We inspect sewers for councils and need our own camera crawler, about 200 a year. The mains are round, 300 to 600 mm bore. The crew can refit it at the surface between the 300-450 and the 500-600 mains. Underground it has to adjust itself, because bores change along a run: keep the lens within 20 mm of the pipe's centre. In the bigger mains it should clear 70 mm of silt along the middle and cruise at 25 m/min; slower is fine in the small ones. Ready to go, keep it under 750 mm long with the cable plugged in, or it won't turn into the channel, and under 30 kg so two people can handle it.

The reel is fixed. It gives up to 58 V down 120 m of 7.5 mm cable: two 1.5 mm2 power cores and two signal pairs. Plan on a 48 V machine drawing 240 W. Count on 100 N of cable drag up a 1 in 10 slope. The operator needs HD video with 10x zoom, and must be able to look at any spot on the wall, at least 120 degrees away from straight ahead. Sometimes a 1 kg sonde or laser ring goes on the front of the camera.

It gets a hard life. It must be IP68. It's lowered on a rope, so allow twice its weight, and it often drops the last 100 mm. When it sticks we haul it out by the cable, which bears 150 kg. Something has to guard the camera in front and carry the nose, 110 N, if it tips onto it. Aim for a build cost of about 6,000 euros. Processes and suppliers are up to you.

---

## What a round pipe asks of the wheels

A wheel in a round pipe stands on the sloping wall, so the pipe's centre is lower over the wheels than half the bore suggests.

- **300 mm:** a 130 mm wheel touches 88 mm off centre. The pipe's centre is 2 + √(150² − 88²) = 124 mm above the wheels' lowest line.
- **500 mm:** a 230 mm tyre with its middle 147 mm off centre and a 45 mm crown radius gives 45 + √(205² − 147²) = 188 mm.
- **600 mm:** the same tyre gives 253 mm.

One wheel set can't do both jobs. Wheels of 130 mm leave 33 mm under the 64 mm high chassis, not 70. The 230 mm tyres are 367 mm wide overall and can't enter a 300 mm pipe. So six small driven wheels stay on, and four pneumatic wheels bolt on outside them for the large mains.

## Main choices

| Choice | Taken | Alternative, and why it loses |
|---|---|---|
| Drive | One 36 mm gearmotor a side, geared to three axles | A motor per wheel: the same motor is 130 mm long and can't lie across a 116 mm chassis, and six cost more |
| Link between axles | Three 35 mm idlers | One idler over 140 mm centres needs a 105 mm pitch circle; the case is 64 mm high |
| Lift | Scissor, rear pins one above the other | A mast has 47 mm of folded room for 150 mm of stroke. Parallel arms of this length shift the head 64 mm lengthwise |
| Viewing | Endless roll, then swing | Limited roll must be unwound in mid-inspection |
| Chassis | Milled billet | A casting needs tooling, and its gear rooms, seats and sealing faces still need machining |

## Pull down a long cable

The need is 100 N of drag, 28 × 9.81 × 0.1 = 27 N of slope and about 13 N of rolling resistance: 140 N. Each motor gives 5.8 N m. A 2:1 bevel pair brings 10.5 N m to each side after losses, so the tyres pull 2 × 10.5 / 0.115 = 183 N.

The motor's 97 rpm becomes 48.5 rpm at the wheel, or 35 m/min on the flat. The cable's 2.8 ohms drop 16 V at 5.7 A, leaving 42 V and 239 W. Speed then falls to about 31 m/min. The controller narrows the motors' pulses to hold 40 V, which caps the current at 6.4 A.

If a side's whole peak torque of 16 N m leaves through one mesh, the tooth force is 16 / 0.0175 = 914 N. On module 1.25 teeth 10 mm wide, that is about 210 MPa in tempered 42CrMo4.

## Keeping a dropped wheel on its axle

The tyre's middle is 70 mm outside the outer bearing, so that bearing sees (147 − 42.5) / (77 − 42.5) = 3.0 times the wheel load. This is why a 6003 sits far out in a boss under the hub. Its 3.25 kN static rating allows 1,070 N at a tyre, nearly 16 times the standing load. I estimate 3.1 kN for a 100 mm drop.

The same drop bends the axle's 13 mm hexagon with 1,017 × 51 / 226 = 230 MPa. Tempered 420 yields at 650. The M8 thread stops short of the hexagon's root, so that section is solid.

Two lip seals stand face to face round grease on a hardened, ground track. One holds the water out, the other the air charge in.

## Raising the head from nearly flat arms

Arms of 314 mm move from 8 to 38.2 degrees. The lens stands 166 to 316 mm up on the large tyres and 116 to 266 mm on the small wheels.

Nearly flat arms are the hard case: 1 mm of ram lifts the deck 8.2 mm. Allowing 8.5 kg with the tool, for which the 0.8 kg bow comes off, the ram needs 8.5 × 9.81 × 8.2 = 680 N. A 32 mm gearmotor on a Tr10 × 2 screw gives 1,000 N, and a current limit stalls it near 1,200 N. The screw's 4 degree lead locks itself, so there is no brake. Screw and bronze nut lie greased behind the ram's seal.

## Looking anywhere, with a tool on the nose

| Axis | Needed | Available |
|---|---|---|
| Roll | 9.81 × 0.038 = 0.37 N m for the tool, plus seal drag | 1.2 N m, 43°/s |
| Swing | 0.37 + 0.07 N m for two X-rings | 0.55 N m, 20°/s |

Roll uses a 16:56 spur pair, two 6804 bearings and a six-way slip ring. Swing uses a self-locking worm with a 40-tooth wheel. Both have slip clutches, because the head will be knocked.

## Pieces for 200 machines

The cost aim rules out dies. The small tyre's two-part mould is the only moulding tool.

| Pieces | Material | Process and what it asks |
|---|---|---|
| Chassis, lid, upper housing, head socket | 6061 | Milled; pocket corners take an end mill |
| Fork, rims, hubs | 6061 | Turned, then milled, drilled or broached |
| Arms, links, gear covers, hooks | 304 | Laser-cut flat; the hooks are then bent, the rest bored, countersunk or tapped |
| Bosses, sleeves, cartridges | 303 | Turned from bar |
| Axles, spindle, ram, lead screw | 420 | Turned from tempered bar; seal tracks of axles and spindle ground |
| Gear train | 42CrMo4 | Hobbed |
| Roll gear, worm blocks | Brass | Hobbed; milled |
| Small tyre | Natural rubber | Vulcanised onto its hub |
| Bail and lugs, bow and its plate | 316 | Bent rod, laser-cut plate, welded |
| Bevel cover | PA12 | Printed |

Motors, bevel gears, worm, bearings, seals, 10x zoom block, slip ring, connectors and pneumatic tyres are bought.

## Cables that must not carry the load

A wedge grip and two wire ropes take the haul to two M6 tow eyes, 750 N each. The cable ahead of the grip hangs slack, so its plug carries no pull.

A 5.5 mm cable joins chassis and head socket, with 280 mm free. Folding the lift rolls it into one loop of roughly 16 mm radius by estimate. A moving cable of this size wants about 41 mm, and there is no more room. That stays open: it needs a wider path, or a cable whose maker allows 16 mm.

## Building and servicing

Gear cases close first, then motors, board and lid. The scissor goes on with its lower rails, and the upper housing arrives with actuator, lamp and head fitted. The head plugs into its socket, and the bow then goes over it with four M5. With the bow off, the head comes off with one latch screw. A large wheel comes off with one M8 and its adapter with three M5, while the small wheel keeps its own screw.

Chassis and upper part are separate air spaces, each with a valve and a pressure sensor to show a leak.

## Check against the brief

| Target | Verdict |
|---|---|
| 300-600 mm, lens within 20 mm | Partly met: looking ahead, with the operator setting the lift, centred throughout; at 300 the lift stands 8 mm up. Swung square to the wall, the lens is about 30 mm off; does the limit hold there? Missed: it doesn't adjust itself underground. For that the lift must follow a distance sensor facing the pipe's crown, which is 72 to 222 mm above the upper housing. Which kind reads a wet crown is to be tested; its sealed seat, its wiring and how the lift follows it are to be worked out. The model has no such sensor, and that holds up its release |
| Refit at the surface | Met: four M8 and twelve M5 screws |
| 70 mm clearance in the middle | Met: 81 mm on large tyres, under the bail's lugs; the small wheels beside the body hang to 50 mm, in a 600 mm pipe 50 + 300 − 253 = 97 mm above its floor |
| 750 mm long | Met: 655 mm, bail to cable plug |
| 30 kg | 28 kg budgeted; to be weighed |
| 25 m/min | Met on large tyres: in a 500 mm pipe they roll on a radius of about 101 mm, which still gives about 27 at full load. Small wheels: 20 at most |
| 100 N drag, 1 in 10 | Met by the drive, 183 N; grip in slime to be tested: a flat floor takes a friction of 140 / 275 = 0.5, and if slime gives less, tread or weight must change |
| 48 V, 240 W, 120 m | Met: 239 W at rated torque; the current cap allows 256 W briefly |
| View 120° off ahead | Met in angle: 135° each way, endless roll. Not shown for every spot: the bow's rods cross the view, and must move if they hide a strip of wall |
| HD video, 10x zoom | Met by the zoom block, 1080p; the picture over 120 m of cable is to be tested |
| 1 kg tool | Partly met: it screws to four blind M3 holes in the face plate, clear of lamps and seals, and lift and roll carry it. Missed with a longer tool: the swing turns 1 kg only if its centre lies within about 10 mm of the camera's face. Does the head have to swing with a longer tool on? That takes a stronger swing motor and a roomier fork, whose 56 mm hollow leaves a tool at most 56 − 38 = 18 mm ahead of the face. Both are to be worked out if so, and the model has neither |
| Haul-out at 150 kg | Not shown, as the ropes slant inward by about 6°: a straight pull shared by both eyes gives 750 / 20.1 = 37 MPa in the M6, 750 × 11 / 66.6 = 124 MPa in the 6 mm ring. All 1,470 N on one gives 243, over 304's 205, so it needs larger eyes, rated for a slanting pull; grip rated 3 kN |
| Lowering at twice the weight | Not shown: 275 N a hook; its bending and the pull on its two M4 are to be worked out, then proof-loaded |
| Guard, 110 N | Nose met; the camera's guard stays open, and is missing with a tool on: the bail is 12 mm rod, in which the load on one corner gives 110 × 178 / 170 = 115 MPa. In 8 mm rod a central load would give 55 × 178 / 50.3 = 195 MPa, just under annealed 316's yield, and one corner twice that. The bail stands 42 mm ahead of the camera, though below it, so a bow of the same rod rises with the head and takes knocks at camera height. At rated torque the large tyres' 183 N on one corner of the bow give 183 × 133 / 170 = 143 MPa. Held by an obstacle, the wheels can reach their peak torque: if they grip, the large tyres then push with 2 × 16 / 0.115 = 278 N, which gives 278 × 133 / 170 = 217 MPa, and the small wheels with 2 × 16 / 0.065 = 492 N. Either on one corner may bend it for good, as may the small wheels' rated 323 N, with 253 MPa. It needs 16 mm rod, 492 × 133 / 402 = 163 MPa, or a limit on the push. The bow must come off to unplug the head or to fit a tool, which then meets the knocks itself until a longer bow is drawn; what the bow hides of the picture and of the lamp's light is to be tried. Bail and bow are bumpers, not handles |
| 100 mm drop | Not shown: the estimate leaves the 6003 only 5%. The tyre's spring and a landing on one wheel are to be worked out, then tested |
| IP68 | To be tested, once you name depth and time |
| 6,000 euros | Not costed, so open until quotes are in; two drive motors, stock gears, laser-cut arms and no casting tools serve it |

design.py (build123d, millimetres) builds the pieces and their assembly, and ends with product, the parts list, where each made piece names the folder of its shop programs. Its other words: bodies: what moves as one, the first standing still; joins: how the copies of a body hold; joints: a tree, each at 0 in the pose drawn; loops: pins that close a linkage; couples: gears, screws, belts and cables; rolls: how it runs on the floor; cables: drawn only; order: each copy with the way it comes from, and how far; show: about six seconds of the product at work; along: threaded on before the wire is fixed; yearly: how many are made in a year; spec: the ratings, loads, sizes and flows of such a product; drives: what moves each axis; tools: tool points with their payload; harnesses: wires and cables with their ends, holds and runs, cut to length. Part 1 of 4:

FILE: design.py
"""Six-wheel sewer inspection crawler with a powered scissor lift and a roll-and-swing camera head. Forward is -y."""
import math
from collections import namedtuple

from build123d import *


PITCH = {1.6: 0.35, 2: 0.4, 2.5: 0.45, 3: 0.5, 4: 0.7, 5: 0.8, 6: 1, 8: 1.25}  # ISO 261 coarse
CLEAR = {1.6: 1.8, 2: 2.4, 2.5: 2.9, 3: 3.4, 4: 4.5, 5: 5.5, 6: 6.6, 8: 9}  # ISO 273 medium
SINK = 2.24  # ISO 10642 head, in diameters
PRESS, CUP_PRESS = 0.02, 0.03  # a ball bearing's seat is N7; a needle bearing's drawn cup holds by its fit alone, R6
LEAD_IN, RING_LEAD_IN, STEP_LEAD_IN = 0.4, 1, 0.8  # chamfers at the mouth of a seat, and at the mouth and the step of a bore that an O-ring enters
SEAL_W, SEAL_LEAD = 5, 25  # width of the lip seals of axles and spindle, and the angle of a cone that opens a lip
PIN_D = 8  # idler pins and lift pivots
UP, DOWN, AFT, FORE = (0, 0, 1), (0, 0, -1), (0, 1, 0), (0, -1, 0)
SIDES = (1, -1)  # left, right
Tap = namedtuple("Tap", "at along d depth through pitch", defaults=(False, 0))


def polar(r, degrees):
    return r * math.cos(math.radians(degrees)), r * math.sin(math.radians(degrees))


def bolt_circle(r, count, start=0):
    return [polar(r, start + 360 * k / count) for k in range(count)]


# Turned outlines are lists of (diameter, z) or (diameter, z, chamfer); flat outlines of (u, v) or (u, v, radius).

# ---- Wheels
TYRE_D, TYRE_W, TYRE_X = 230, 72, 147
AXLE_Z, AXLE_PITCH = TYRE_D / 2, 140
AXLE_YS = (-AXLE_PITCH, 0, AXLE_PITCH)
TREAD_BLOCKS, TREAD_DEPTH, TREAD_GROOVE = 50, 3, 2.4
TREAD_ROWS = (0, 15, 27)  # grooves that run round the tyre, from its middle
CROWN_R, SHOULDER_R = 45, 93
SIDEWALL_RIBS, SIDEWALL_RIB_R = ((89.5, 35.2), (68, 33.8)), 1  # radius, and distance from the tyre's middle
RIM_D, RIM_BORE, RIM_HALF, RIM_FLANGE = 125, 98, 34, 3
BEAD_D, BEAD_START = 101.6, (100.4, 7)  # seat of a 4 inch bead; diameter and length of the 5 degree cone that leads the bead onto it
SPOKE_ROOM = (48, 97, 18)  # inner and outer diameter and depth of the room behind the spokes
RIM_WEB, RIM_PILOT, RIM_RECESS = 6, 16, 8
RIM_BOLTS = bolt_circle(18, 3, -10)  # their heads are the drive pegs
RIM_OPENING = [(48.3, 9), (48.3, 60), (48.3, 113), (34, 101), (21.5, 62), (23.5, 22), (34, 9)]  # radius, angle
AXLE_TURNS = (11, 0, 24, 2, 0, 14)
VALVE_D, VALVE_Z, VALVE_ANGLE, VALVE_TIP = 7, 5, 60, (38, 24)  # bent outward, so that a pump reaches it between the spokes
OUTER_RIM = [(9, -3), (RIM_PILOT - 0.05, -3, 0.5), (RIM_PILOT - 0.05, 0), (BEAD_START[0], 0), (BEAD_D, BEAD_START[1]), (BEAD_D, RIM_HALF - RIM_FLANGE),
             (RIM_D, RIM_HALF - RIM_FLANGE, 0.8), (RIM_D, RIM_HALF, 0.8), (RIM_BORE, RIM_HALF), (76, 32),
             (54, 27.5), (36, 22), (29, 22), (25, RIM_RECESS), (9, RIM_RECESS)]
INNER_RIM = [(RIM_PILOT, -RIM_WEB, 0.5), (SPOKE_ROOM[1], -RIM_WEB), (SPOKE_ROOM[1], -RIM_HALF, (RIM_BORE - SPOKE_ROOM[1]) / 2), (RIM_D, -RIM_HALF, 0.8),
             (RIM_D, RIM_FLANGE - RIM_HALF, 0.8), (BEAD_D, RIM_FLANGE - RIM_HALF), (BEAD_D, -BEAD_START[1]), (BEAD_START[0], 0), (RIM_PILOT, 0, 0.5)]
SMALL_D, SMALL_W, SMALL_X, SMALL_LUGS, SMALL_SHOULDER = 130, 26, 68, 26, 4
HUB_D, HUB_FACE, DRIVE_HEX = 80, 41, 13
HEX_X, HUB_L, HUB_PILOT, HUB_BORE = 96, 44, 26, 44  # shoulder of the axle's hexagon; the hub's length over the adapter's pilot; its bore over the boss
WHEEL_HUB = [(52.5, 0, 0.5), (HUB_D, 0), (HUB_D, SMALL_W), (56, SMALL_W), (46, HUB_FACE), (HUB_PILOT - 0.05, HUB_FACE), (HUB_PILOT - 0.05, HUB_L, 0.5),
             (DRIVE_HEX, HUB_L), (DRIVE_HEX, HEX_X - SMALL_X), (HUB_BORE, HEX_X - SMALL_X), (HUB_BORE, 5, 0.5), (52.5, 5)]
# Each small wheel has its own washer and screw. A large wheel's adapter reaches over these, and is bolted to the hub through the drive pegs' holes.
ADAPTER_L = TYRE_X - RIM_WEB - SMALL_X - HUB_FACE
ADAPTER_SEAT, ADAPTER_POCKET, PEG_HOLE = 17, 14, 8.7
HUB_ADAPTER = [(HUB_PILOT, 0, 0.5), (44, 0, 0.3), (44, 8), (49, 14), (49, ADAPTER_L, 1), (RIM_PILOT - 0.05, ADAPTER_L),
               (RIM_PILOT - 0.05, ADAPTER_L + 2.5, 0.5), (0, ADAPTER_L + 2.5), (0, ADAPTER_POCKET), (HUB_PILOT, ADAPTER_POCKET)]

# ---- Chassis, about the middle axle's centre
CASE_R, CASE_X, NOSE_GAP_X, BODY_Y, COVER_T = 32, 58, 35, -40, 4
NOSE_BEVEL, NOSE_RELIEF = 2, 7  # on the inner edge of each gear case; radius of the corner behind it
BROW_R, BROW_Z, BROW_ARC = 7, 20, 80  # the body's front bulges between the gear cases: the radius of its edges, its half height, and their angle
FRONT_PLUG, FRONT_PLUG_SEAT = (0, BODY_Y - 0.5, 12), 20
TAIL_Y = 225
BAY_X, BAY_YS, BAY_FLOOR, BAY_R = 37, (-28, 213), -20, 8.5
WELL_X, WELL_Y, WELL_FLOOR = 34.5, 22, -26
GEAR_ROOM_R, GEAR_ROOM_X = 20, 46
SEAL_GROOVE = {2: (2.7, 1.5), 1.5: (2.1, 1.15), 1: (1.4, 0.75)}  # O-ring cord: width and depth of its groove
COVER_SEAL = (2 * AXLE_PITCH + 48, 46, 20)  # length, width and corner radius of the cord's middle line
LID_SEAL = (2 * BAY_X + 6, BAY_YS[1] - BAY_YS[0] + 6, BAY_R + 3)
COVER_BOLT_R = 28.5
COVER_BOLTS = [(k * AXLE_PITCH / 2, s * COVER_BOLT_R) for k in range(-2, 3) for s in SIDES] + [(s * (AXLE_PITCH + COVER_BOLT_R), 0) for s in SIDES]
LID_T, LID_EAR_Y = 4, -90
LID_BOLTS = [(s * 46, y) for s in SIDES for y in (-33, 25, 88, 153, 218)]
LID_NOSE_X, LID_NOSE_YS, LID_NOSE_TOP, LID_CHIN = 17, (-54, 15), 10, (8, 4)  # the nose carries the link cable's gland; the chin's drop and corner radius
GLAND_PAD, GLAND_PAD_TOP, GLAND_WAY = (-9, 13, -15, 10, 3), 17, (8, 30)
GLAND_TILT, GLAND_YAW = 60, 25  # aft and away from the plug, so that the cable rolls up in one wide loop as the lift folds
LID_GLAND = (4, 2, (LID_T + GLAND_PAD_TOP) / 2)
LID_GLAND_OUT = (*polar(polar(1, GLAND_TILT)[1], 90 - GLAND_YAW), polar(1, GLAND_TILT)[0])
GLAND_L, LINK_CABLE_D = 13, 5.5
PRY_HOLE, PRY_AT = (3.5, 2.5), (45, 4)  # in the rim of each axle boss, for drawing it off the cover; angle each way from the top, and height
OIL_X, OIL_ANGLE, OIL_SEAT = 49, 126, CASE_R - 1
OIL_OUT = (0, *polar(1, OIL_ANGLE))
OIL_PLUGS = [(s * OIL_X, -AXLE_PITCH + OIL_SEAT * OIL_OUT[1], OIL_SEAT * OIL_OUT[2]) for s in SIDES]
GUARD_BOLTS = bolt_circle(20.5, 4)
PLUG_GUARD = [(30, 0, 0.5), (48, 0, 0.5), (48, 4, 0.5), (34, 4), (34, 20, 0.5), (30, 20, 0.5)]
REAR_CAMERA, AIR_VALVE, TOW_EYE_X = (28, 18), (-28, 18), 47  # x, z on the tail
TETHER_D, PLUG_L = 7.5, 76
TOW_EYE = (17, 11, 3)  # height of the ring's centre, its radius and its wire's
GRIP_D, GRIP_L, GRIP_Y, GRIP_EYE, BRIDLE_D = 20, 60, 590, (15, 8), 3  # the tether's grip trails on a bridle of two wire ropes

# ---- Wheel drives
SIDE_MODULE, SIDE_TEETH, GEAR_W = 1.25, 28, 10
GEAR_PITCH = SIDE_MODULE * SIDE_TEETH
GEAR_D = GEAR_PITCH + 2 * SIDE_MODULE
IDLER_STEPS = (-3, -2, -1, 1, 2, 3)
AXLE_D, KEY_W, KEY_L, KEY_X = 15, 5, 12, 52.5  # DIN 6885 A
AXLE_BEARING = (AXLE_D, 28, 7, 19.2)  # 6902: bore, outside, width, inner ring
WHEEL_BEARING = (17, 35, 10, 22.8)  # 6003, far out under the hub: a 100 mm drop loads it with 3.1 kN of its 3.25
AXLE_BEARING_XS = (39, 72)
BOSS_CLIP, BOSS_CLIP_X = (37, 1.5, 3.4, 5.4), AXLE_BEARING_XS[1] + WHEEL_BEARING[2]  # DIN 472: groove, thickness, band and lug
AXLE_SEAL, AXLE_SEAL_X = WHEEL_BEARING[:2], 89.5  # two stand face to face round a fill of grease: the inner holds the water, the outer the air charge and the grit
SEAL_FIT = (0.3, 1)  # a free axle or roll seal is so much over its bore, to DIN 3760, and its lips so much under the shaft
CASE_VENT, CASE_VENT_SEAT, CASE_VENT_AT = (4.15, 6), 4, (2.5 * GEAR_PITCH, 16.5)  # passes air but no grease, so that the bay's pressure sensor watches the gear cases too
INNER_SEAL, INNER_SEAL_X, INNER_SEAL_LIP = (AXLE_D, 21, 3), 35.4, 18  # on each middle axle, between the gear case and the motor bay
IDLER_PIN_X, IDLER_PIN_L = 40.5, 20  # the pins bear in the cover too, and locate it
IDLER_SEAT, IDLER_SOCKET, END_FLOAT = PIN_D - PRESS, PIN_D + 0.04, 0.2
AXLE_GEAR = [(AXLE_D, -1, 0.3), (19, -1), (19, 0), (GEAR_D, 0), (GEAR_D, GEAR_W), (24, GEAR_W), (24, GEAR_W + 2 - END_FLOAT, 0.3),
             (AXLE_D, GEAR_W + 2 - END_FLOAT, 0.5)]
IDLER_CUP = 12
IDLER_GEAR = [(IDLER_CUP - CUP_PRESS, -0.7, 0.3), (18, -0.7), (18, 0), (GEAR_D, 0), (GEAR_D, GEAR_W), (18, GEAR_W), (18, GEAR_W + 0.7),
              (IDLER_CUP - CUP_PRESS, GEAR_W + 0.7, 0.3)]
AXLE_END, GRIND_RELIEF = SMALL_X + HUB_L - 0.5, (16.5, AXLE_BEARING_XS[1] + 1.5)
AXLE_STUB = [(AXLE_D, 59), (21, 59, 0.3), (21, AXLE_BEARING_XS[1], 0.3), (GRIND_RELIEF[0], AXLE_BEARING_XS[1]), GRIND_RELIEF, (AXLE_SEAL[0], GRIND_RELIEF[1]),
             (AXLE_SEAL[0], HEX_X, 0.3), (14.7, HEX_X), (14.7, AXLE_END, 0.6), (0, AXLE_END)]  # the seals' track is hardened and plunge-ground
WHEEL_AXLE = [(0, AXLE_BEARING_XS[0]), (AXLE_D, AXLE_BEARING_XS[0], 0.5), *AXLE_STUB]
BEVEL_BORE, BEVEL_X, BEVEL_KEY, BEVEL_KEY_X = 12, 21, (4, 12), 27.5
BEVEL_SHOULDER = WELL_X - 0.5
DRIVE_AXLE = [(0, BEVEL_X - 3), (11.98, BEVEL_X - 3, 0.5), (11.98, BEVEL_X - 1.1), (11.5, BEVEL_X - 1.1), (11.5, BEVEL_X), (11.98, BEVEL_X),
              (11.98, BEVEL_SHOULDER), (AXLE_D, BEVEL_SHOULDER, 0.5), *AXLE_STUB]  # groove to DIN 471
BOSS_X, BOSS_D, BOSS_L, BOSS_PILOT, BOSS_SEAL_D = CASE_X + COVER_T, 51, 33, 31, 46.5
BOSS_BOLTS = bolt_circle(19.5, 4, 45)
AXLE_SEAT, WHEEL_SEAT = AXLE_BEARING[1] - PRESS, WHEEL_BEARING[1] - PRESS
BOSS_SHOULDER, BOSS_GROOVE = AXLE_BEARING_XS[1] - BOSS_X, (BOSS_CLIP_X - BOSS_X, BOSS_CLIP_X - BOSS_X + BOSS_CLIP[1] + 0.1)
AXLE_BOSS = [(24, -3.5, 0.4), (BOSS_PILOT - 0.04, -3.5, 0.4), (BOSS_PILOT - 0.04, 0), (BOSS_D, 0), (BOSS_D, 10, 0.5), (HUB_BORE - 2, 10), (HUB_BORE - 2, BOSS_L, 0.5),
             (AXLE_SEAL[1], BOSS_L, 0.4), (AXLE_SEAL[1], BOSS_GROOVE[1]), (BOSS_CLIP[0], BOSS_GROOVE[1]), (BOSS_CLIP[0], BOSS_GROOVE[0]), (AXLE_SEAL[1], BOSS_GROOVE[0]),
             (WHEEL_SEAT, BOSS_GROOVE[0] - 1), (WHEEL_SEAT, BOSS_SHOULDER), (31, BOSS_SHOULDER), (31, BOSS_SHOULDER - 1), (24, BOSS_SHOULDER - 1)]
BEVEL_MODULE, BEVEL_TEETH, PINION_TEETH, BEVEL_FACE = 1.5, 30, 15, 8
MOTOR_X, MOTOR_Y, BRACKET_T, BRACKET_TOP, BRACKET_WALL = 18.4, 43, 17, 20, 4.5
DRIVE_MOTOR = dict(d=36, lengths=(45, 72, 13), boss=(20, 2.5), shaft=(8, 7, 22), screw=3, bolts=bolt_circle(14, 4, 45))
PINION_HUB_D, PINION_BEARING_L = 14, 12  # the hub runs in an HK1412 needle bearing, which keeps the tooth force off the motor's shaft
PINION_SEAT = DRIVE_MOTOR["boss"][0] - CUP_PRESS
HOOD_X, HOOD_Y, HOOD_TOPS, HOOD_WALL, HOOD_TAB = 14, 11, (25.8, 15), 1.5, 2.5  # the bevel cover's hoods over the wheels, and over the pinions
BRACKET_BOLT_XS, BRACKET_BOLT_ZS = (-34, 0, 34), (4, 13.5)  # across, and ahead of the motors' faces
BRACKET_BOLTS = [(x, z) for x in BRACKET_BOLT_XS for z in BRACKET_BOLT_ZS]
HOOD_BOLTS = [(s * MOTOR_X, MOTOR_Y - BRACKET_BOLT_ZS[1]) for s in SIDES]
MAIN_BOARD = (70, 34, 183)  # width, front and rear y
MAIN_BOARD_PEG = (176.7, 3)  # y and diameter of the hole for the inlet connector's peg
MAIN_BOARD_POSTS = [(s * 31, 179) for s in SIDES]
MAIN_BOARD_HOLES = [(s * MOTOR_X, MOTOR_Y - BRACKET_BOLT_ZS[0]) for s in SIDES] + MAIN_BOARD_POSTS
BOARD_T = 1.6

# ---- Bail and hooks
BAIL_D, BAIL_Z, BAIL_BEND, LUG_T = 12, -17, 18, 3
BAIL_X = NOSE_GAP_X - LUG_T - BAIL_D / 2
BAIL_HALF = [(BAIL_X, -148), (BAIL_X, -177), (59, -219), (71, -348)]
LUG = [(-119, -34, 4), (-119, -21, 4), (-140, -11, 4), (-170, -11, 3), (-170, -22, 4), (-152, -34, 4)]
LUG_BOLTS = [(-126, -27.7), (-146, -27.7)]
HOOK_T, HOOK_X, HOOK_BEND, HOOK_FOOT = 5, 68, 6.5, (50.3, -88, -52)
HOOK_BOLT_YS, ROPE = (-80, -60), (-108, 53)  # where the lowering rope bears
HOOK = [(-88, 11.5), (-88, 13), (-99, 14, 8), (-122, 30, 24), (-122, 62, 16), (-95, 62, 20), (-74, 47, 2), (-77, 42, 2), (-103, 45, 2),
        (-103, 53, 3), (-113, 53, 5), (-113, 34, 14), (-88, 22, 20), (-52, 19, 1.5), (-52, 11.5)]  # y, height over the foot's underside

# ---- Scissor lift
ARM_L, ARM_W, ARM_T, RISE = 314, 18, 5, 190
INNER_ARM_X, OUTER_ARM_X, RAIL_X, RAIL_T = 33, 39, 45, 4
PIVOT_Y, PIVOT_Z, ROLLER_D = 162, 162, 11
ARM_ANGLE = math.degrees(math.asin(RISE / ARM_L))
ARM_RANGE = (8, 38.2)  # 150 mm of stroke
DECK_Z = PIVOT_Z + RISE
SLIDER_Y = PIVOT_Y - polar(ARM_L, ARM_ANGLE)[0]
OVERRUN = 0.6  # of the slots, past each end of the stroke
SLOT_YS = [PIVOT_Y - polar(ARM_L, a)[0] - s * OVERRUN for a, s in zip(ARM_RANGE, SIDES)]
RAIL_Z = AXLE_Z + CASE_R + LID_T
RAIL_YS, RAIL_H, RAIL_BOLT_X, RAIL_BOLT_YS = (-161, 190), 24, 54, (-20, 50, 110, 180)
RAIL_HOLE_YS, RAIL_WINDOW_YS = (30, 73, 116), (-62, -8)
UPPER_RAIL = [(-186, -13), (-57, -13, 1), (-57, -22, 2), (-12, -22, 2), (-12, -13, 1),
              (174, -13, 11), (174, 11, 11), (90, 11, 4), (32, 30, 4), (4, 30, 4), (-17, 13, 4), (-135, 13, 4), (-156, 30, 4), (-186, 30)]
UPPER_WINDOW = [(25, -6, 3), (77, -6, 3), (77, 8, 3), (31, 23, 3), (25, 14, 3)]
UPPER_SLOT_Y, TAB_SLOT = -4, (-44, -25, -16, 4)
UPPER_BOLTS = [(-165, 25), (-165, 12), (-165, -3), (9, 25), (6, 15)]
TAIL_BOLTS, EDGE_BOLT = [(130, 4), (130, -4)], (-11, 13)
TIE_AT, LINK_AT, LINK_L, LINK_W = 55, 90, 100, 20  # along the inner arms from their upper pivot
SCREW_Z, SCREW_D, SCREW_LEAD, SCREW_YS = 15, 10, 2, (-44, 16)  # ISO 2904 Tr10 x 2, greased, inside the sealed ram
NUT_D, NUT_L = 13, 18
RAM_D, RAM_ENDS, RAM_BORE, RAM_SPIGOT = 16, (-23, 47), (10.5, 64), (12, 10)  # its ends are measured from the links' pins
YOKE_X, YOKE_GAP_X, YOKE_H = 19, 13.5, 20  # the yoke reaches forward from the ram's end, so that the links bear beside the ram's bushes
YOKE_BOLT, YOKE_END = RAM_ENDS[1] + RAM_SPIGOT[1] / 2, RAM_ENDS[1] + RAM_SPIGOT[1]
LIFT_NUT = [(SCREW_D - SCREW_LEAD, 0), (NUT_D + 0.03, 0), (NUT_D + 0.03, NUT_L, 0.4), (SCREW_D - SCREW_LEAD, NUT_L)]
RAM = [(NUT_D, RAM_ENDS[0], 0.3), (RAM_D - 0.03, RAM_ENDS[0], 0.7), (RAM_D - 0.03, RAM_ENDS[1], 0.3), (RAM_SPIGOT[0] - 0.03, RAM_ENDS[1]),
       (RAM_SPIGOT[0] - 0.03, YOKE_END, 0.5), (0, YOKE_END), (0, RAM_ENDS[0] + RAM_BORE[1]), (RAM_BORE[0], RAM_ENDS[0] + RAM_BORE[1]),
       (RAM_BORE[0], RAM_ENDS[0] + NUT_L), (NUT_D, RAM_ENDS[0] + NUT_L)]
MAGNET, MAGNET_SEAT, MAGNET_AT = (4, 2), (4.1, 2.5), 262  # potted in the inner arms; with the lift folded, the right one faces the home switch on the deck board
JOURNAL = PIN_D - 0.04
SLEEVE_L = 7
PIVOT_SLEEVE = [(5.1, 0), (JOURNAL, 0, 0.2), (JOURNAL, 6.2), (15, 6.2), (15, SLEEVE_L, 0.2), (5.1, SLEEVE_L, 0.3)]
SLIDER_PIN = [(0, 0), (15, 0, 0.3), (15, 6, 0.3), (JOURNAL, 6), (JOURNAL, 11.8, 0.5), (0, 11.8)]
ROLLER = [(PIN_D, 0, 0.3), (16, 0), (16, 0.85), (ROLLER_D - 0.1, 0.85), (ROLLER_D - 0.1, 5.8, 0.3), (PIN_D, 5.8, 0.3)]


def cross_shaft(shoulder, end):
    return [(0, -end), (JOURNAL, -end, 0.3), (JOURNAL, -shoulder), (12, -shoulder, 0.3), (12, shoulder, 0.3), (JOURNAL, shoulder), (JOURNAL, end, 0.3), (0, end)]


def sleeve(length):
    return [(8.1, 0, 0.3), (12, 0, 0.3), (12, length, 0.3), (8.1, length, 0.3)]


def nut_y(angle):
    """Where the links' front pins, which move with the lift nut, stand with the arms at this angle."""
    run, drop = polar(LINK_AT, angle)
    return PIVOT_Y - run - math.sqrt(LINK_L ** 2 - (SCREW_Z + drop) ** 2)


LOWER_SHAFT = cross_shaft(OUTER_ARM_X - 0.2, RAIL_X)
UPPER_SHAFT = cross_shaft(INNER_ARM_X - 0.1, RAIL_X)
LINK_SHAFT = cross_shaft(YOKE_X - 0.1, INNER_ARM_X)
TIE_BAR = [(0, -INNER_ARM_X), (12, -INNER_ARM_X, 0.3), (12, INNER_ARM_X, 0.3), (0, INNER_ARM_X)]
ARM_SPACER = sleeve(RAIL_X - OUTER_ARM_X - 0.2)
LINK_SPACER = sleeve(INNER_ARM_X - YOKE_X - 1 - ARM_T - 0.2)

# ---- Upper housing, about the line of the upper pins
DECK_X, DECK_YS, DECK_TOP, DECK_UNDER, DECK_EDGE = RAIL_X, (-186, 172), 38, 10, 5
DECK_CREASE_Y, DECK_TAIL_TOP = 45, 17
KEEL_X, KEEL_Z, KEEL_Y = 38, -8, -40
DECK_BAY_X, DECK_BAY_YS, DECK_BAY_TOP, POCKET_R = 27, (-179, -88), 34, 6.5
CHANNEL_X, CHANNEL_YS, CHANNEL_TOPS = 29.5, (KEEL_Y + 2, 34, 87), (29, 25.4)  # over the actuator's nose, then over the yoke
ACTUATOR_D, LIFT_MOTOR_Y, FLANGE_L = 34, -86, 14
SEAL_BORE, SEAL_BORE_Y, NOSE_D, NOSE_Y = 32, -71, 26, 22.5  # the bore steps down behind the cross hole, so the O-ring meets only its lead-in
THRUST_BOLT_Y = LIFT_MOTOR_Y + FLANGE_L / 2  # an M6 takes the motor's torque and the screw's thrust
RAM_BUSH, RAM_BUSH_Y, RAM_SEAL, RAM_SEAL_Y = (18, 25), -34.5, (22, 4.5), 16.5  # outside diameter and length, and front end
LIFT_MOTOR = dict(d=32, lengths=(33, 45, 10), boss=(16, 2), shaft=(6, 5.5, 15), screw=3, bolts=bolt_circle(12.25, 4, 45))
SCREW_BEARING, SCREW_BEARING_YS = (SCREW_D, 22, 6, 13.8), (-63, -57)  # a pair of 7900, face to face
SCREW_CLIP_Y, SCREW_RING_Y, COUPLING_Y = -51, -66, -76.5


def ring_groove(d, z, cord=1.5):
    """Outline of an O-ring's groove in a spigot of this diameter."""
    width, depth = SEAL_GROOVE[cord]
    root = round(2 * d) / 2 - 2 * depth
    return [(d, z - width / 2), (root, z - width / 2), (root, z + width / 2), (d, z + width / 2)]


FLANGE_NOSE, FLANGE_WALL = SCREW_BEARING_YS[0] - LIFT_MOTOR_Y, 8  # the nose bears on the front bearing's outer ring
MOTOR_FLANGE = [(16.1, 0, 0.3), (ACTUATOR_D - 0.05, 0, 0.5), (ACTUATOR_D - 0.05, FLANGE_L, 0.5), (SCREW_BEARING[1] - 0.05, FLANGE_L),
                (SCREW_BEARING[1] - 0.05, FLANGE_NOSE, 0.3), (16.1, FLANGE_NOSE, 0.5)]
RAM_WAY = RAM_D + 0.5
SCREW_HOUSING = [(SCREW_BEARING[1], -71.5, 0.5), (SEAL_BORE - 0.05, -71.5, 0.5), *ring_groove(SEAL_BORE - 0.05, SCREW_RING_Y), (SEAL_BORE - 0.05, KEEL_Y, 0.8),
                 (NOSE_D, KEEL_Y), (NOSE_D, NOSE_Y, 1.8), (RAM_BUSH[0], NOSE_Y, 0.4), (RAM_BUSH[0], RAM_SEAL_Y + RAM_SEAL[1]), (RAM_SEAL[0], RAM_SEAL_Y + RAM_SEAL[1]),
                 (RAM_SEAL[0], RAM_SEAL_Y), (RAM_BUSH[0], RAM_SEAL_Y), (RAM_BUSH[0], RAM_BUSH_Y), (RAM_WAY, RAM_BUSH_Y), (RAM_WAY, -48), (18.5, -48),
                 (18.5, SCREW_CLIP_Y), (SCREW_BEARING[1], SCREW_CLIP_Y)]
LEAD_SCREW = [(0, -69), (6, -69), (6, -82, 0.3), (13.5, -82, 0.5), (13.5, -63, 0.3), (SCREW_D, -63), (SCREW_D, SCREW_CLIP_Y), (9.6, SCREW_CLIP_Y),
              (9.6, SCREW_CLIP_Y + 1.1), (SCREW_D, SCREW_CLIP_Y + 1.1), (SCREW_D, SCREW_YS[0] - 4), (7.4, SCREW_YS[0] - 4), (7.4, SCREW_YS[0]),
              (SCREW_D, SCREW_YS[0]), (SCREW_D, SCREW_YS[1], 1.3), (0, SCREW_YS[1])]
HEAD_DROP = 40  # roll axis under the upper pins
SOCKET_X, SOCKET_FLOOR, SOCKET_FLANGE, SOCKET_FLANGE_Y = 31, -71, 6, -48
SOCKET_SIDE = [(DECK_YS[0], SOCKET_FLOOR), (-62, SOCKET_FLOOR, 4), (-62, -46, 10), (-78, KEEL_Z - SOCKET_FLANGE, 5.5),
               (SOCKET_FLANGE_Y, KEEL_Z - SOCKET_FLANGE), (SOCKET_FLANGE_Y, KEEL_Z), (DECK_YS[0], KEEL_Z)]
SOCKET_BAY_YS, SOCKET_DEPTH = (-143, -82), 48.5
SOCKET_BOLTS = [(s * 34.5, y) for s in SIDES for y in (-172, -133, -94, -55)]
SOCKET_SEAL, SOCKET_SEAL_Y = (59, 125, 9), -120
LINK_SOCKET, LINK_PLUG_L = (-13, -75.5, -28), 40
DECK_VALVE = (-LINK_SOCKET[0], *LINK_SOCKET[1:])  # charges the deck, the lamp and the head, which are one air space
LINK_SEAT, VALVE_SEAT = 23, 18  # room for a 14 and an 11 mm socket spanner
DECK_BOARD, DECK_BOARD_Z = (51, -138, -94), -35  # width, front and rear y
DECK_BOARD_HOLES = [(s * 22, y) for s in SIDES for y in (-130, -103)]
BOW_PLATE = (54, -166, -124, 4)  # half width, front, rear and thickness
BOW_BOLTS = [(s * 35.5, y) for s in SIDES for y in (-156, -134)]
BOW_TOP = DECK_TOP + BOW_PLATE[3] + BAIL_D / 2
BOW_HALF = [(48, -126, BOW_TOP), (48, -346, BOW_TOP), (48, -346, -HEAD_DROP - 45)]  # bent from the bail's rod; the camera looks out between its posts

# ---- Lamp, about the roll axis on the housing's front: y up, z forward
LAMP_X, LAMP_TOP, LAMP_FOOT, LAMP_ARCH, LAMP_CORNER = 63, 78, -41, 31, 33
LAMP_T, BEZEL_T, BEZEL_BEVEL = 12, 3, 1
LED_X, LED_TOP, LED_BEND, LED_STEP, LED_LOW = 45, 59, 26, 18, -21
LAMP_LEDS = [(s * x, y) for s in SIDES for x, y in [(LED_X, LED_LOW + LED_STEP * k) for k in range(4)]
             + [(LED_X - LED_BEND + polar(LED_BEND, a)[0], LED_TOP - LED_BEND + polar(LED_BEND, a)[1]) for a in (45, 90)]]
WINDOW_W, LAMP_FLOOR, LAMP_PAD_T = 16, 2.5, 0.25
PANE_W, PANE_T, PANE_GAP = 18.6, 2, 0.5  # the window under the bezel, and the sealant round it
LAMP_BOARD_Z = LAMP_FLOOR + LAMP_PAD_T
BEZEL_BOLTS = [(0, 73)] + [(s * x, y) for s in SIDES for x, y in ((52, 61), (58.7, 12), (37, -35))]
LAMP_BOLTS = [(s * x, y) for s in SIDES for x, y in ((30.5, 37), (30.5, 71))]
LAMP_BOARD_HOLES = [(s * 9, LED_TOP) for s in SIDES]
LAMP_SEAL_D = 39.5
LATCH, LATCH_PIN_Z, LATCH_PIN_DEPTH, LATCH_BOLT_Z = (20, 16, -9, 17), -4, 12, -12  # width, height, front and back

# ---- Head roll, in the lamp's frame
NECK_D, NECK_RING_ZS, NECK_BACK = 54, (-24, -19), -28
COLLAR_D, COLLAR_L = 56, 15  # the socket is this wide over the latch's holes, so the O-rings pass clear of them
NECK_KEY, NECK_KEY_AT, NECK_KEY_SLOT = (3, 8), (22, -45, -3.5), (3.1, 6)  # the pin; its foot's radius, angle and z; its slot's width and depth
ROOT_D, ROOT_Z, ROOT_BORE, ROOT_FLOOR, ROOT_RING_Z = 60.5, 7, 46, 26, 9.5
ROLL_BEARING, ROLL_BEARING_ZS = (20, 32, 7, 23.8), (NECK_BACK, -16)  # 6804
ROLL_SEAT, ROLL_SHOULDER = ROLL_BEARING[1] - PRESS, ROLL_BEARING_ZS[1] + ROLL_BEARING[2]
ROLL_SEAL, ROLL_SEAL_Z = (25, 35), -3.7  # two stand face to face round a fill of grease, as on the axles
TRACK_START, SPINDLE_FLANGE_Z = 22.4, 2  # the cone that opens the lips starts under the 22.5 of DIN 3760
TRACK_Z = round(ROLL_SHOULDER + (ROLL_SEAL[0] - TRACK_START) / 2 / math.tan(math.radians(SEAL_LEAD)), 1)
NECK = [(50, -29.5, 0.3), (NECK_D - 0.05, -29.5, 0.8), *[p for z in NECK_RING_ZS for p in ring_groove(NECK_D - 0.05, z)], (NECK_D - 0.05, -COLLAR_L),
        (COLLAR_D - 0.05, -COLLAR_L, 0.5), (COLLAR_D - 0.05, 0), (ROOT_D, 0), (ROOT_D, 1.5, 0.3), (ROLL_SEAL[1], 1.5, 0.5),
        (ROLL_SEAL[1], ROLL_SEAL_Z - SEAL_W), (ROLL_SEAT, ROLL_SEAL_Z - SEAL_W, 0.4), (ROLL_SEAT, ROLL_BEARING_ZS[1]), (29, ROLL_BEARING_ZS[1]),
        (29, -21), (ROLL_SEAT, -21), (ROLL_SEAT, NECK_BACK, 0.4), (50, NECK_BACK)]
CAP_BACK, CAP_T, CAP_BOLTS = -44.5, 3, bolt_circle(20.5, 3, 90)
NECK_CAP = [(12.6, CAP_BACK), (49.95, CAP_BACK, 0.5), (49.95, NECK_BACK, 0.5), (12.6, NECK_BACK)]
FINE_MODULE, ROLL_TEETH, ROLL_PINION_TEETH = 0.5, 56, 16
ROLL_CENTRES = FINE_MODULE * (ROLL_TEETH + ROLL_PINION_TEETH) / 2
ROLL_GEAR_ZS, ROLL_PINION_ZS, ROLL_CLIP_Z, ROLL_PINION_SCREW_Z = (-36.8, -32.8), (-37, -32.6), -37.5, -39.5
SLIP_BAND = (18.5, -35.8, -29.8)  # groove of the tolerance ring that drives the roll gear, and slips at 2.2 N m
ROLL_GEAR = [(20, ROLL_CLIP_Z, 0.3), (24, ROLL_CLIP_Z), (24, ROLL_GEAR_ZS[0]), (29, ROLL_GEAR_ZS[0]), (29, ROLL_GEAR_ZS[1]), (26, ROLL_GEAR_ZS[1]),
             (26, -28.8), (23, -28.8), (23, NECK_BACK), (20, NECK_BACK, 0.5)]
STUB_D, BRIDGE_Z, BRIDGE_T, BRIDGE_Y = 4, -32, 3.5, -13.5  # the pinion's front stub runs in a bronze bridge on the cap
BRIDGE_BOLTS = [(s * 11.5, -17.5) for s in SIDES]
ROLL_PINION = [(0, -34.8), (3, -34.8), (3, -41.3), (7, -41.3), (7, ROLL_PINION_ZS[0]), (9, ROLL_PINION_ZS[0]), (9, ROLL_PINION_ZS[1]),
               (STUB_D - 0.04, ROLL_PINION_ZS[1]), (STUB_D - 0.04, BRIDGE_Z + BRIDGE_T, 0.3), (0, BRIDGE_Z + BRIDGE_T)]
ROLL_MOTOR = dict(d=16, lengths=(19, 17, 5), boss=(6, 1), shaft=(3, 2.5, 9), screw=2, bolts=bolt_circle(5.75, 2))
SPINDLE_BOLTS = bolt_circle(26.6, 4, 45)
SLIP_ROTOR_D, SLIP_ROTOR_ZS, SLIP_BOLTS = 7.8, (-27, -21), bolt_circle(9.5, 2)
SLIP_FLANGE_Z, SPINDLE_BORE, SPINDLE_STEP = CAP_BACK - 1.5, 10, -26
PLUG_POST, HEAD_PLUG, CONTACT_L = 20, (24, 5.6, 3), 1  # the head plugs into the deck board as it is pushed home
HEAD_PLUG_Z, RECEPTACLE = SLIP_FLANGE_Z - PLUG_POST, (14, 6)
RECEPTACLE_Y = DECK_YS[0] - HEAD_PLUG_Z + HEAD_PLUG[2] + CONTACT_L + RECEPTACLE[1] / 2
SPINDLE = [(13.5, -40.5, 0.3), (20, -40.5, 0.5), (20, -38.8), (19, -38.8), (19, ROLL_CLIP_Z), (20, ROLL_CLIP_Z), (20, SLIP_BAND[1]),
           SLIP_BAND[:2], SLIP_BAND[::2], (20, SLIP_BAND[2]), (20, ROLL_SHOULDER), (TRACK_START, ROLL_SHOULDER),
           (ROLL_SEAL[0], TRACK_Z), (ROLL_SEAL[0], SPINDLE_FLANGE_Z), (ROOT_D, SPINDLE_FLANGE_Z, 0.3),  # the seals' track is hardened and plunge-ground
           (ROOT_D, ROOT_Z), (ROOT_BORE - 0.05, ROOT_Z), *ring_groove(ROOT_BORE - 0.05, ROOT_RING_Z), (ROOT_BORE - 0.05, 12, 0.4), (40, 12), (40, 6),
           (SPINDLE_BORE, 6, 1), (SPINDLE_BORE, SPINDLE_STEP), (13.5, SPINDLE_STEP)]
HEAD_BOARD, HEAD_BOARD_T, HEAD_BOARD_HOLES, HEAD_POST = (43, 24), 1, bolt_circle(17, 2), 5

# ---- Fork and head swing
HEAD_D, FORK_FRONT, FORK_CORNER, FORK_FLAT, SWING_Z = 90, 125, 12, 42, 86
FORK_SHOULDER, FORK_CONE = (74, 16.5), 32
CHEEK_IN, CHEEK_OUT, SCOOP_R, SCOOP_EDGE = 25.5, 31, 56, 10
COVER_BEVEL = (32.5, 17)  # the bevel's foot and its run
FORK = [(ROOT_BORE, ROOT_Z, 0.6), (ROOT_D, ROOT_Z), (ROOT_D, FORK_SHOULDER[1]), FORK_SHOULDER, (HEAD_D, FORK_CONE), (HEAD_D, FORK_FRONT),
        (0, FORK_FRONT), (0, ROOT_FLOOR), (ROOT_BORE, ROOT_FLOOR)]
CHEEK_BOLTS, CHEEK_BOLT_SEAT = [(0, 117)] + [(s * 25.5, z) for s in SIDES for z in (35, 99)], 33.5
CHEEK_SEAL, CHEEK_SEAL_Z = (44, 87, 5.5), 63  # each cover seats on the fork's metal, over an O-ring
WIRE_HOLE_Z, WIRE_CLIP = 25, (8, 2.3, 2.1)  # the clip's foot, bore and height of the bore
SWING_BEARING = (10, 15, 3, 11.6)  # 6700
SWING_SEAT = SWING_BEARING[1] - PRESS / 2  # K7, for the thin ring
SWING_SEAL, SWING_SEAL_Y = (10, 1.8), 26  # an X-ring on the wet side of each bearing holds the water out and the air charge in
SWING_GROOVE, SWING_LAND = (13.1, 2.1), (10.2, 27.7)  # diameter and width of the closed groove for an X-ring 10 x 1.8; the bore beside it and its end
SWING_GROOVE_YS = [SWING_SEAL_Y + s * SWING_GROOVE[1] / 2 for s in SIDES]
CARTRIDGE_D, CARTRIDGE_Y, CARTRIDGE_FLANGE, CARTRIDGE_RING_Y = 18, 24.3, (19.5, 1), 27.1
SWING_CARTRIDGE = [(SWING_LAND[0], CARTRIDGE_Y, 0.2), (CARTRIDGE_D + PRESS, CARTRIDGE_Y, 0.4), *ring_groove(CARTRIDGE_D + PRESS, CARTRIDGE_RING_Y, 1),
                   (CARTRIDGE_D + PRESS, CHEEK_OUT - CARTRIDGE_FLANGE[1]), (CARTRIDGE_FLANGE[0] - 0.1, CHEEK_OUT - CARTRIDGE_FLANGE[1]), (CARTRIDGE_FLANGE[0] - 0.1, CHEEK_OUT),
                   (SWING_SEAT, CHEEK_OUT, 0.3), (SWING_SEAT, CHEEK_OUT - SWING_BEARING[2]), (12.5, CHEEK_OUT - SWING_BEARING[2]),
                   (12.5, SWING_LAND[1]), SWING_LAND, (SWING_LAND[0], SWING_GROOVE_YS[0]), *[(SWING_GROOVE[0], y) for y in SWING_GROOVE_YS],
                   (SWING_LAND[0], SWING_GROOVE_YS[1])]
WORM_TEETH, WORM_D, WORM_Y, WORM_ZS, WHEEL_W = 40, 7, 33.8, (78.5, 93.5), 4
WORM_X = (FINE_MODULE * WORM_TEETH + WORM_D) / 2
WORM_ANGLE = math.degrees(math.atan(FINE_MODULE / WORM_D))
SWING_MOTOR_Z, SWING_WALL, SWING_FOOT = 65, 2.4, 2.8  # the motor's face, and the bracket's wall and foot
SWING_BED_W, SWING_PILOT, TONGUE_H, TONGUE_PLAY = 12.4, 4, 2, 0.08  # the bracket's tongue fits the motor's bed, and its bore the motor's boss
SWING_BOLTS = [(WORM_X - 10, SWING_MOTOR_Z - back) for back in (8, 1.5)]
WORM_BEARING = (5, 9, 3, 6)  # MR95; the worm runs between two, and only slides on the motor's shaft
# A tenon under each bearing's block fits a pocket that is cut with the cartridge's seat: its sides set the worm's centres, its end takes the thrust
BLOCK_W, BLOCK_L, BLOCK_TAIL, TENON_PLAY, TENON_RELIEF = 11.2, 4, (5.2, 9), 0.02, 2
BLOCK_BOLTS = [(s * 3.6, 6.5) for s in SIDES]  # across, and back from the bearing's face
WORM_BOLTS = [(WORM_X + x, z - s * back) for z, s in zip(WORM_ZS, SIDES) for x, back in BLOCK_BOLTS]
TENON_CORNERS = [(WORM_X + a * BLOCK_W / 2, z - s * BLOCK_L) for z, s in zip(WORM_ZS, SIDES) for a in SIDES]
MOTOR_BED, WORM_BED, BLOCK_BED = 28.6, 29.5, 28  # floors in the cheek
CHEEK_ROOM, CHEEK_ROOFS = (20, 30.5, 104.5, 3.2), (36, 39.1, 39.8)  # half width, back, front and corner; over the wires, the motor and the blocks
CLUTCH_DISC, CLUTCH_DISCS = (5.2, 10, 0.5, 0.06), 3  # DIN 2093 bore, outside, thickness and cone as fitted; they slip at 1.4 N m
SWING_RANGE = 135  # each way; the stop pin meets the groove's end 1.1 degrees further on
STOP_PIN, STOP_GROOVE = (4, 8), (5, 2.2)  # the pin's diameter and length, the groove's width and depth
STOP_R, STOP_SEAT = 25, STOP_PIN[0] - PRESS  # the pin stands ahead of the cheek's O-ring, so both ends of its hole are wet
# Each trunnion is centred by its journal in the camera's wall, and sealed by an O-ring under it
TRUNNION_PILOT, TRUNNION_SHOULDER, TRUNNION_BORE, TRUNNION_RING_Y, DOG_Y = 10.02, 22.8, 8.5, 22.1, 17.2
TRUNNION = [*ring_groove(TRUNNION_BORE, TRUNNION_RING_Y, 1)[1:3], (10, TRUNNION_SHOULDER, 0.3), (10, CHEEK_OUT + END_FLOAT / 2), (11.5, CHEEK_OUT + END_FLOAT / 2)]
DRIVE_TRUNNION = [(0, 14.8), (TRUNNION_BORE - 0.03, 14.8, 0.5), (TRUNNION_BORE - 0.03, TRUNNION[0][1]), *TRUNNION, (11.5, WORM_Y - WHEEL_W / 2),
                  (5, WORM_Y - WHEEL_W / 2), (5, 40.5, 0.5), (0, 40.5)]
WIRE_TRUNNION = [(4.5, 19, 0.4), (8, 19, 0.5), (8, TRUNNION[0][1]), *TRUNNION, (11.5, 32), (4.5, 32, 1)]  # M8 x 0.75
DOG, DOG_HOLE, DOG_SCREW_L, DOG_TAP_Z = (2, 1.5), (2.05, 2.5), 8.5, 14  # a dog point in a cross hole carries the drive trunnion's torque

# ---- Camera block, about the swing axis: y up, z forward
CAMERA_X, CAMERA_Y, CAMERA_EDGE, FACE_Z, FACE_T, FACE_BEVEL = 38.5, 24, 8, 31, 7, 2.5
RETAINER, WINDOW_D, GLASS = (22.5, 9, 1.5), 30, (34, 3)  # the retainer's half width, corner and height
RETAINER_BEVEL, PORT_BEVEL = 0.8, 0.6
GLASS_Z, APERTURE, GLASS_SEAL_D = 3, 26, 30.5  # water presses the glass onto this ledge and its O-ring
RING_THREAD, RING_Z, FACE_FRONT = (35, 0.5), GLASS_Z + GLASS[1], FACE_T + RETAINER[2]
WINDOW_RING = [(WINDOW_D, RING_Z), (RING_THREAD[0], RING_Z, 0.3), (RING_THREAD[0], FACE_FRONT), (WINDOW_D, FACE_FRONT, 0.3)]
RING_PINS, RING_PIN = bolt_circle(16.2, 2), (1, 1)  # for a pin spanner
FACE_BOLTS = [(a * 25.3, b * 19.4) for a in SIDES for b in SIDES]
TOOL_BOLTS = [(a * 33.2, b * 17) for a in SIDES for b in SIDES]  # for a sonde or laser ring
FACE_LEDS, FACE_LED_D = [(a * 30, b * 7.6) for a in SIDES for b in SIDES], 11.5
PORT_BORE, PORT_T = 9.5, 2  # each lamp's glass lies on a ledge
FACE_BOARD = [(13, -18.2, 4), (17.8, -13.4, 2), (34.4, -13.4, 4.1), (34.4, 13.4, 4.1), (17.8, 13.4, 2), (13, 18.2, 4)]  # one half
FACE_BOARD_HOLES, FACE_PAD_T = bolt_circle(22, 2), 0.25  # the screws draw the lamps' copper onto the face plate, over a thermal pad
WING_FLOOR, ZOOM, ZOOM_BRACKET_T = -1, (30, 28, -22, 25), 1  # the zoom block's width, height, back and front
ZOOM_BOLT_YS, ZOOM_BOLT_Z, ZOOM_FOOT_X, WELL_HALF = (-6, 6), 8, 25, 19
WINGS, BOARD_RECESS, WELL_TOP = (69.6, 28, 4.5), 3, 14.5  # width, height and corner of the room beside the zoom block
FACE_SEAL = [(36.65, 15.85, 6.3), (21, 15.85, 6), (16, 20.85, 8.3)]  # a quarter of the O-ring's middle line; the face plate seats on the shell's metal

# ---- Tapped holes of the made pieces
TAPPED = {
    "Chassis": [Tap((s * CASE_X, y, z), (-s, 0, 0), 3, 7) for s in SIDES for y, z in COVER_BOLTS]
    + [Tap((x, y, CASE_R), DOWN, 4, 7.2) for x, y in LID_BOLTS]
    + [Tap((s * RAIL_BOLT_X, y, CASE_R), DOWN, 4, 8.2) for s in SIDES for y in RAIL_BOLT_YS + HOOK_BOLT_YS]
    + [Tap((x, y, BAY_FLOOR), DOWN, 3, 7) for x, y in [(x, MOTOR_Y - z) for x, z in BRACKET_BOLTS] + MAIN_BOARD_POSTS]
    + [Tap(at, tuple(-v for v in OIL_OUT), 5, 12, True) for at in OIL_PLUGS]
    + [Tap((s * CASE_X, y, z), (-s, 0, 0), 5, CASE_X - NOSE_GAP_X, True) for s in SIDES for y, z in LUG_BOLTS]
    + [Tap(FRONT_PLUG, AFT, 12, BAY_YS[0] - FRONT_PLUG[1], True, 1.5)]
    + [Tap((x, TAIL_Y, z), FORE, 3, 7) for x, z in GUARD_BOLTS]
    + [Tap((s * TOW_EYE_X, TAIL_Y, 0), FORE, 6, 15) for s in SIDES]
    + [Tap((x, TAIL_Y, z), FORE, d, 16, True, p) for (x, z), d, p in (((0, 0), 20, 1.5), (REAR_CAMERA, 10, 1), (AIR_VALVE, 8, 1))],
    "Lid": [Tap(LID_GLAND, tuple(-v for v in LID_GLAND_OUT), 10, 8, pitch=1)],
    "Motor bracket": [Tap((s * MOTOR_X, BRACKET_TOP, z), FORE, 3, 6.5) for s in SIDES for z in BRACKET_BOLT_ZS],
    "Axle boss": [Tap((x, y, 0), UP, 3, 7) for x, y in BOSS_BOLTS],
    **{axle: [Tap((0, 0, AXLE_END), DOWN, 8, 11.5)] for axle in ("Wheel axle", "Drive axle")},
    "Wheel hub": [Tap((x, y, HUB_FACE), DOWN, 5, 9.2) for x, y in RIM_BOLTS],
    "Hub adapter": [Tap((0, 0, ADAPTER_L + 2.5), DOWN, 8, 16)],
    "Outer rim": [Tap((x, y, 0), UP, 5, 11.3) for x, y in RIM_BOLTS],
    "Outer arm": [Tap((x, 0, ARM_T), DOWN, 5, ARM_T, True) for x in (ARM_L / 2, ARM_L)],
    "Slider pin": [Tap((0, 0, 0), UP, 5, 8.2)],
    **{name: [Tap((0, 0, s * end), (0, 0, -s), 5, 10) for s in SIDES]
       for name, end in (("Lower shaft", RAIL_X), ("Upper shaft", RAIL_X), ("Link shaft", INNER_ARM_X), ("Tie bar", INNER_ARM_X))},
    "Lift nut": [Tap((0, 0, NUT_L), DOWN, SCREW_D, NUT_L, True, SCREW_LEAD)],
    "Ram": [Tap((0, -RAM_SPIGOT[0] / 2, YOKE_BOLT), AFT, 5, RAM_SPIGOT[0], True)],
    "Yoke": [Tap((s * YOKE_X, 0, 0), (-s, 0, 0), 5, YOKE_X - YOKE_GAP_X, True) for s in SIDES],
    "Lead screw": [Tap((0, 6.75, COUPLING_Y), FORE, 4, 4.8, True)],
    "Motor flange": [Tap((0, -ACTUATOR_D / 2, FLANGE_L / 2), AFT, 6, 10, True)],

    "Upper housing": [Tap((s * DECK_X, y, z), (-s, 0, 0), 4, 7.2) for s in SIDES for y, z in UPPER_BOLTS]
    + [Tap((s * DECK_X, y, z), (-s, 0, 0), 3, 5.5, True) for s in SIDES for y, z in TAIL_BOLTS] + [Tap((s * DECK_X, *EDGE_BOLT), (-s, 0, 0), 3, 7) for s in SIDES]
    + [Tap((x, y, KEEL_Z), UP, 3, 7) for x, y in SOCKET_BOLTS]
    + [Tap((x, y, DECK_TOP), DOWN, 5, 8.2) for x, y in BOW_BOLTS]
    + [Tap((x, DECK_YS[0], y - HEAD_DROP), AFT, 3, 6) for x, y in LAMP_BOLTS],
    "Head socket": [Tap((x, y, DECK_BOARD_Z), DOWN, 2.5, 5.4) for x, y in DECK_BOARD_HOLES] + [Tap(at, FORE, d, 7, True, 1) for at, d in ((LINK_SOCKET, 12), (DECK_VALVE, 8))],
    "Lamp body": [Tap((x, y, LAMP_T), DOWN, 2.5, 7.8) for x, y in BEZEL_BOLTS] + [Tap((x, y, LAMP_FLOOR), DOWN, 2, LAMP_FLOOR, True) for x, y in LAMP_BOARD_HOLES],
    "Neck": [Tap((x, y, NECK_BACK), UP, 3, 7.5) for x, y in CAP_BOLTS] + [Tap((0, -COLLAR_D / 2, LATCH_BOLT_Z), AFT, 4, 8.2)],
    "Neck cap": [Tap((x, y, CAP_BACK), UP, 2, CAP_T, True) for x, y in SLIP_BOLTS] + [Tap((x, y, BRIDGE_Z), DOWN, 2, 5.5) for x, y in BRIDGE_BOLTS],
    "Roll pinion": [Tap((0, 3.5, ROLL_PINION_SCREW_Z), FORE, 2, 2.6, True)],
    "Fork": [Tap((x, y, ROOT_Z), UP, 2.5, 6.5) for x, y in SPINDLE_BOLTS] + [Tap((x, y, ROOT_FLOOR), UP, 2, 3.7) for x, y in HEAD_BOARD_HOLES]
    + [Tap((x, s * CHEEK_OUT, z), (0, -s, 0), 2.5, 6.3, z > SWING_Z) for s in SIDES for x, z in CHEEK_BOLTS]
    + [Tap((x, CHEEK_OUT, z), FORE, 2, 3.4) for x, z in SWING_BOLTS + WORM_BOLTS],
    "Camera shell": [Tap((0, -TRUNNION[0][1], 0), AFT, 8, TRUNNION[0][1] - WELL_HALF, True, 0.75), Tap((0, DOG_Y, DOG_TAP_Z), DOWN, 3, DOG_TAP_Z - 3.8, True)]
    + [Tap((x, y, FACE_Z), DOWN, 2.5, 6.5) for x, y in FACE_BOLTS]
    + [Tap((s * ZOOM_FOOT_X, y, WING_FLOOR), DOWN, 3, 6) for s in SIDES for y in ZOOM_BOLT_YS],
    "Face plate": [Tap((x, y, 0), UP, 2, 3.8) for x, y in FACE_BOARD_HOLES] + [Tap((0, 0, FACE_FRONT), DOWN, RING_THREAD[0], 3.5, True, RING_THREAD[1])]
    + [Tap((x, y, FACE_T), DOWN, 3, 4) for x, y in TOOL_BOLTS],
}
# Outside threads: diameter, pitch, from z, to z
THREADED = {"Lead screw": [(SCREW_D, SCREW_LEAD, *SCREW_YS)],
            "Drive trunnion": [(5, 0.8, 35.5, DRIVE_TRUNNION[-1][1])],
            "Window ring": [(*RING_THREAD, RING_Z, FACE_FRONT)],
            "Wire trunnion": [(8, 0.75, WIRE_TRUNNION[0][1], TRUNNION[0][1])]}


# ---- Features
ABOVE, BELOW = (Align.CENTER, Align.CENTER, Align.MIN), (Align.CENTER, Align.CENTER, Align.MAX)
CUT = Mode.SUBTRACT


def facing(at, out, across=None):
    """A place whose z points along out."""
    return Plane(origin=at, x_dir=across, z_dir=out).location


def level(y):
    """A plane of the head at height y, with x across and z forward; its normal points down."""
    return Plane.XZ.offset(-y)


def outline(points):
    """A flat face through the points, rounded where a point gives a radius."""
    corners = [p[:2] for p in points]
    clockwise = sum((b[0] - a[0]) * (b[1] + a[1]) for a, b in zip(corners, corners[1:] + corners[:1])) > 0
    with BuildSketch() as flat:
        Polygon(*(corners[::-1] if clockwise else corners), align=None)
        for u, v, radius in (p for p in points if len(p) == 3):
            fillet(flat.vertices().sort_by_distance((u, v))[0], radius)
    return flat.sketch


def both_sides(half):
    return half + [(-p[0], *p[1:]) for p in reversed(half)]


def half_section(profile):
    """A turned outline as (radius, z), with its chamfers cut."""
    points = [Vector(p[0] / 2, p[1]) for p in profile]
    section = []
    for k, (here, given) in enumerate(zip(points, profile)):
        ends = [here + (points[j % len(points)] - here).normalized() * given[2] for j in (k - 1, k + 1)] if len(given) == 3 else [here]
        section += [(p.X, p.Y) for p in ends]
    return section


def turned(profile, mode=Mode.ADD):
    revolve(Plane.XZ * outline(half_section(profile)), axis=Axis.Z, mode=mode)


def pilot_of(tap):
    """Diameter and full depth of the drilled hole under a thread."""
    pitch = tap.pitch or PITCH[tap.d]
    return round(math.ceil((tap.d - pitch) * 20 - 1e-6) / 20, 2), tap.depth + 1.5 * pitch + 0.1


def tapped(piece):
    for tap in dict.fromkeys(t._replace(at=0, along=0) for t in TAPPED[piece]):
        d, depth = pilot_of(tap)
        end = [(0, tap.depth)] if tap.through else [(d, tap.depth), (d, depth), (0, depth + d / 2 * math.tan(math.radians(20)))]
        with BuildPart(mode=Mode.PRIVATE) as hole:
            turned([(0, 0), (tap.d, 0), (tap.d, tap.depth), *end])
        with Locations(*[facing(t.at, t.along) for t in TAPPED[piece] if t[2:] == tap[2:]]):
            add(hole.part, mode=CUT)


def drilled(points, along, d, depth):
    with Locations(*[facing(at, along) for at in points]):
        Cylinder(d / 2, depth, align=ABOVE, mode=CUT)


def bored(points, along, d, depth, lead_in=LEAD_IN):
    drilled(points, along, d, depth)
    with Locations(*[facing(at, along) for at in points]):
        Cone(d / 2 + lead_in, d / 2, lead_in, align=ABOVE, mode=CUT)


def countersunk(points, along, screw, depth):
    drilled(points, along, CLEAR[screw], depth)
    with Locations(*[facing(at, along) for at in points]):
        Cone(SINK * screw / 2, screw / 2, (SINK - 1) * screw / 2, align=ABOVE, mode=CUT)


def pad(x0, x1, y0, y1, radius):
    return outline([(x0, y0, radius), (x1, y0, radius), (x1, y1, radius), (x0, y1, radius)])


def cord_line(length, width, radius):
    """What an O-ring's middle line encloses."""
    with BuildSketch() as flat:
        if length == width == 2 * radius:
            Circle(radius)
        elif width == 2 * radius:
            SlotOverall(length, width)
        else:
            RectangleRounded(length, width, radius)
    return flat.sketch


def seal_groove(place, line, cord):
    width, depth = SEAL_GROOVE[cord]
    outer, inner = (Face(line.wire().offset_2d(s * width / 2)) for s in SIDES)
    extrude(place * (outer - inner), depth, dir=-place.z_axis.direction, mode=CUT)


def flank(module, teeth, backlash, reach, steps=5):
    """Radius and half the tooth's angle along a 20 degree involute flank, from root to tip."""
    pitch, pressure = module * teeth / 2, math.radians(20)
    base, root, tip = pitch * math.cos(pressure), pitch - 1.25 * module, pitch + module + reach
    half = (math.pi * module - 2 * backlash) / (4 * pitch) + math.tan(pressure) - pressure
    rolls = [(r, math.acos(min(base / r, 1))) for r in (root + (tip - root) * k / steps for k in range(steps + 1))]
    return [(r, math.degrees(half - math.tan(a) + a)) for r, a in rolls]


def gear_outline(module, teeth, backlash):
    side, step = flank(module, teeth, backlash, 0.05), 360 / teeth
    rise, fall = [Vector(polar(r, -a)) for r, a in side], [Vector(polar(r, a)) for r, a in side[::-1]]
    tooth = [Edge.make_spline(rise), Edge.make_line(rise[-1], fall[0]), Edge.make_spline(fall), Edge.make_line(fall[-1], rise[0].rotate(Axis.Z, step))]
    return Face(Wire([edge.rotate(Axis.Z, k * step) for k in range(teeth) for edge in tooth]))


BACKLASH = {SIDE_MODULE: 0.1, BEVEL_MODULE: 0.15, FINE_MODULE: 0.06}


def hobbed(module, teeth, z0, z1):
    gaps = cord_line(*[module * (teeth + 4)] * 2, module * (teeth + 4) / 2) - gear_outline(module, teeth, BACKLASH[module])
    extrude(Pos(0, 0, z0) * gaps, z1 - z0, dir=UP, mode=CUT)


def hexagon(across):
    return outline(bolt_circle(across / math.sqrt(3), 6))


# ---- Chassis
def chassis_plan():
    """Seen from above: two gear cases reach forward of the body."""
    front = BODY_Y - BROW_R
    with BuildSketch() as plan:
        add(outline(both_sides([(CASE_X, -AXLE_PITCH - CASE_R - 1), (CASE_X, TAIL_Y)])))
        add(outline(both_sides([(NOSE_GAP_X, -200), (NOSE_GAP_X, front - NOSE_RELIEF)])), mode=CUT)
        add(pad(-BAY_X, BAY_X, front - 2 * NOSE_RELIEF - 1, front, NOSE_RELIEF), mode=CUT)
    return plan.sketch
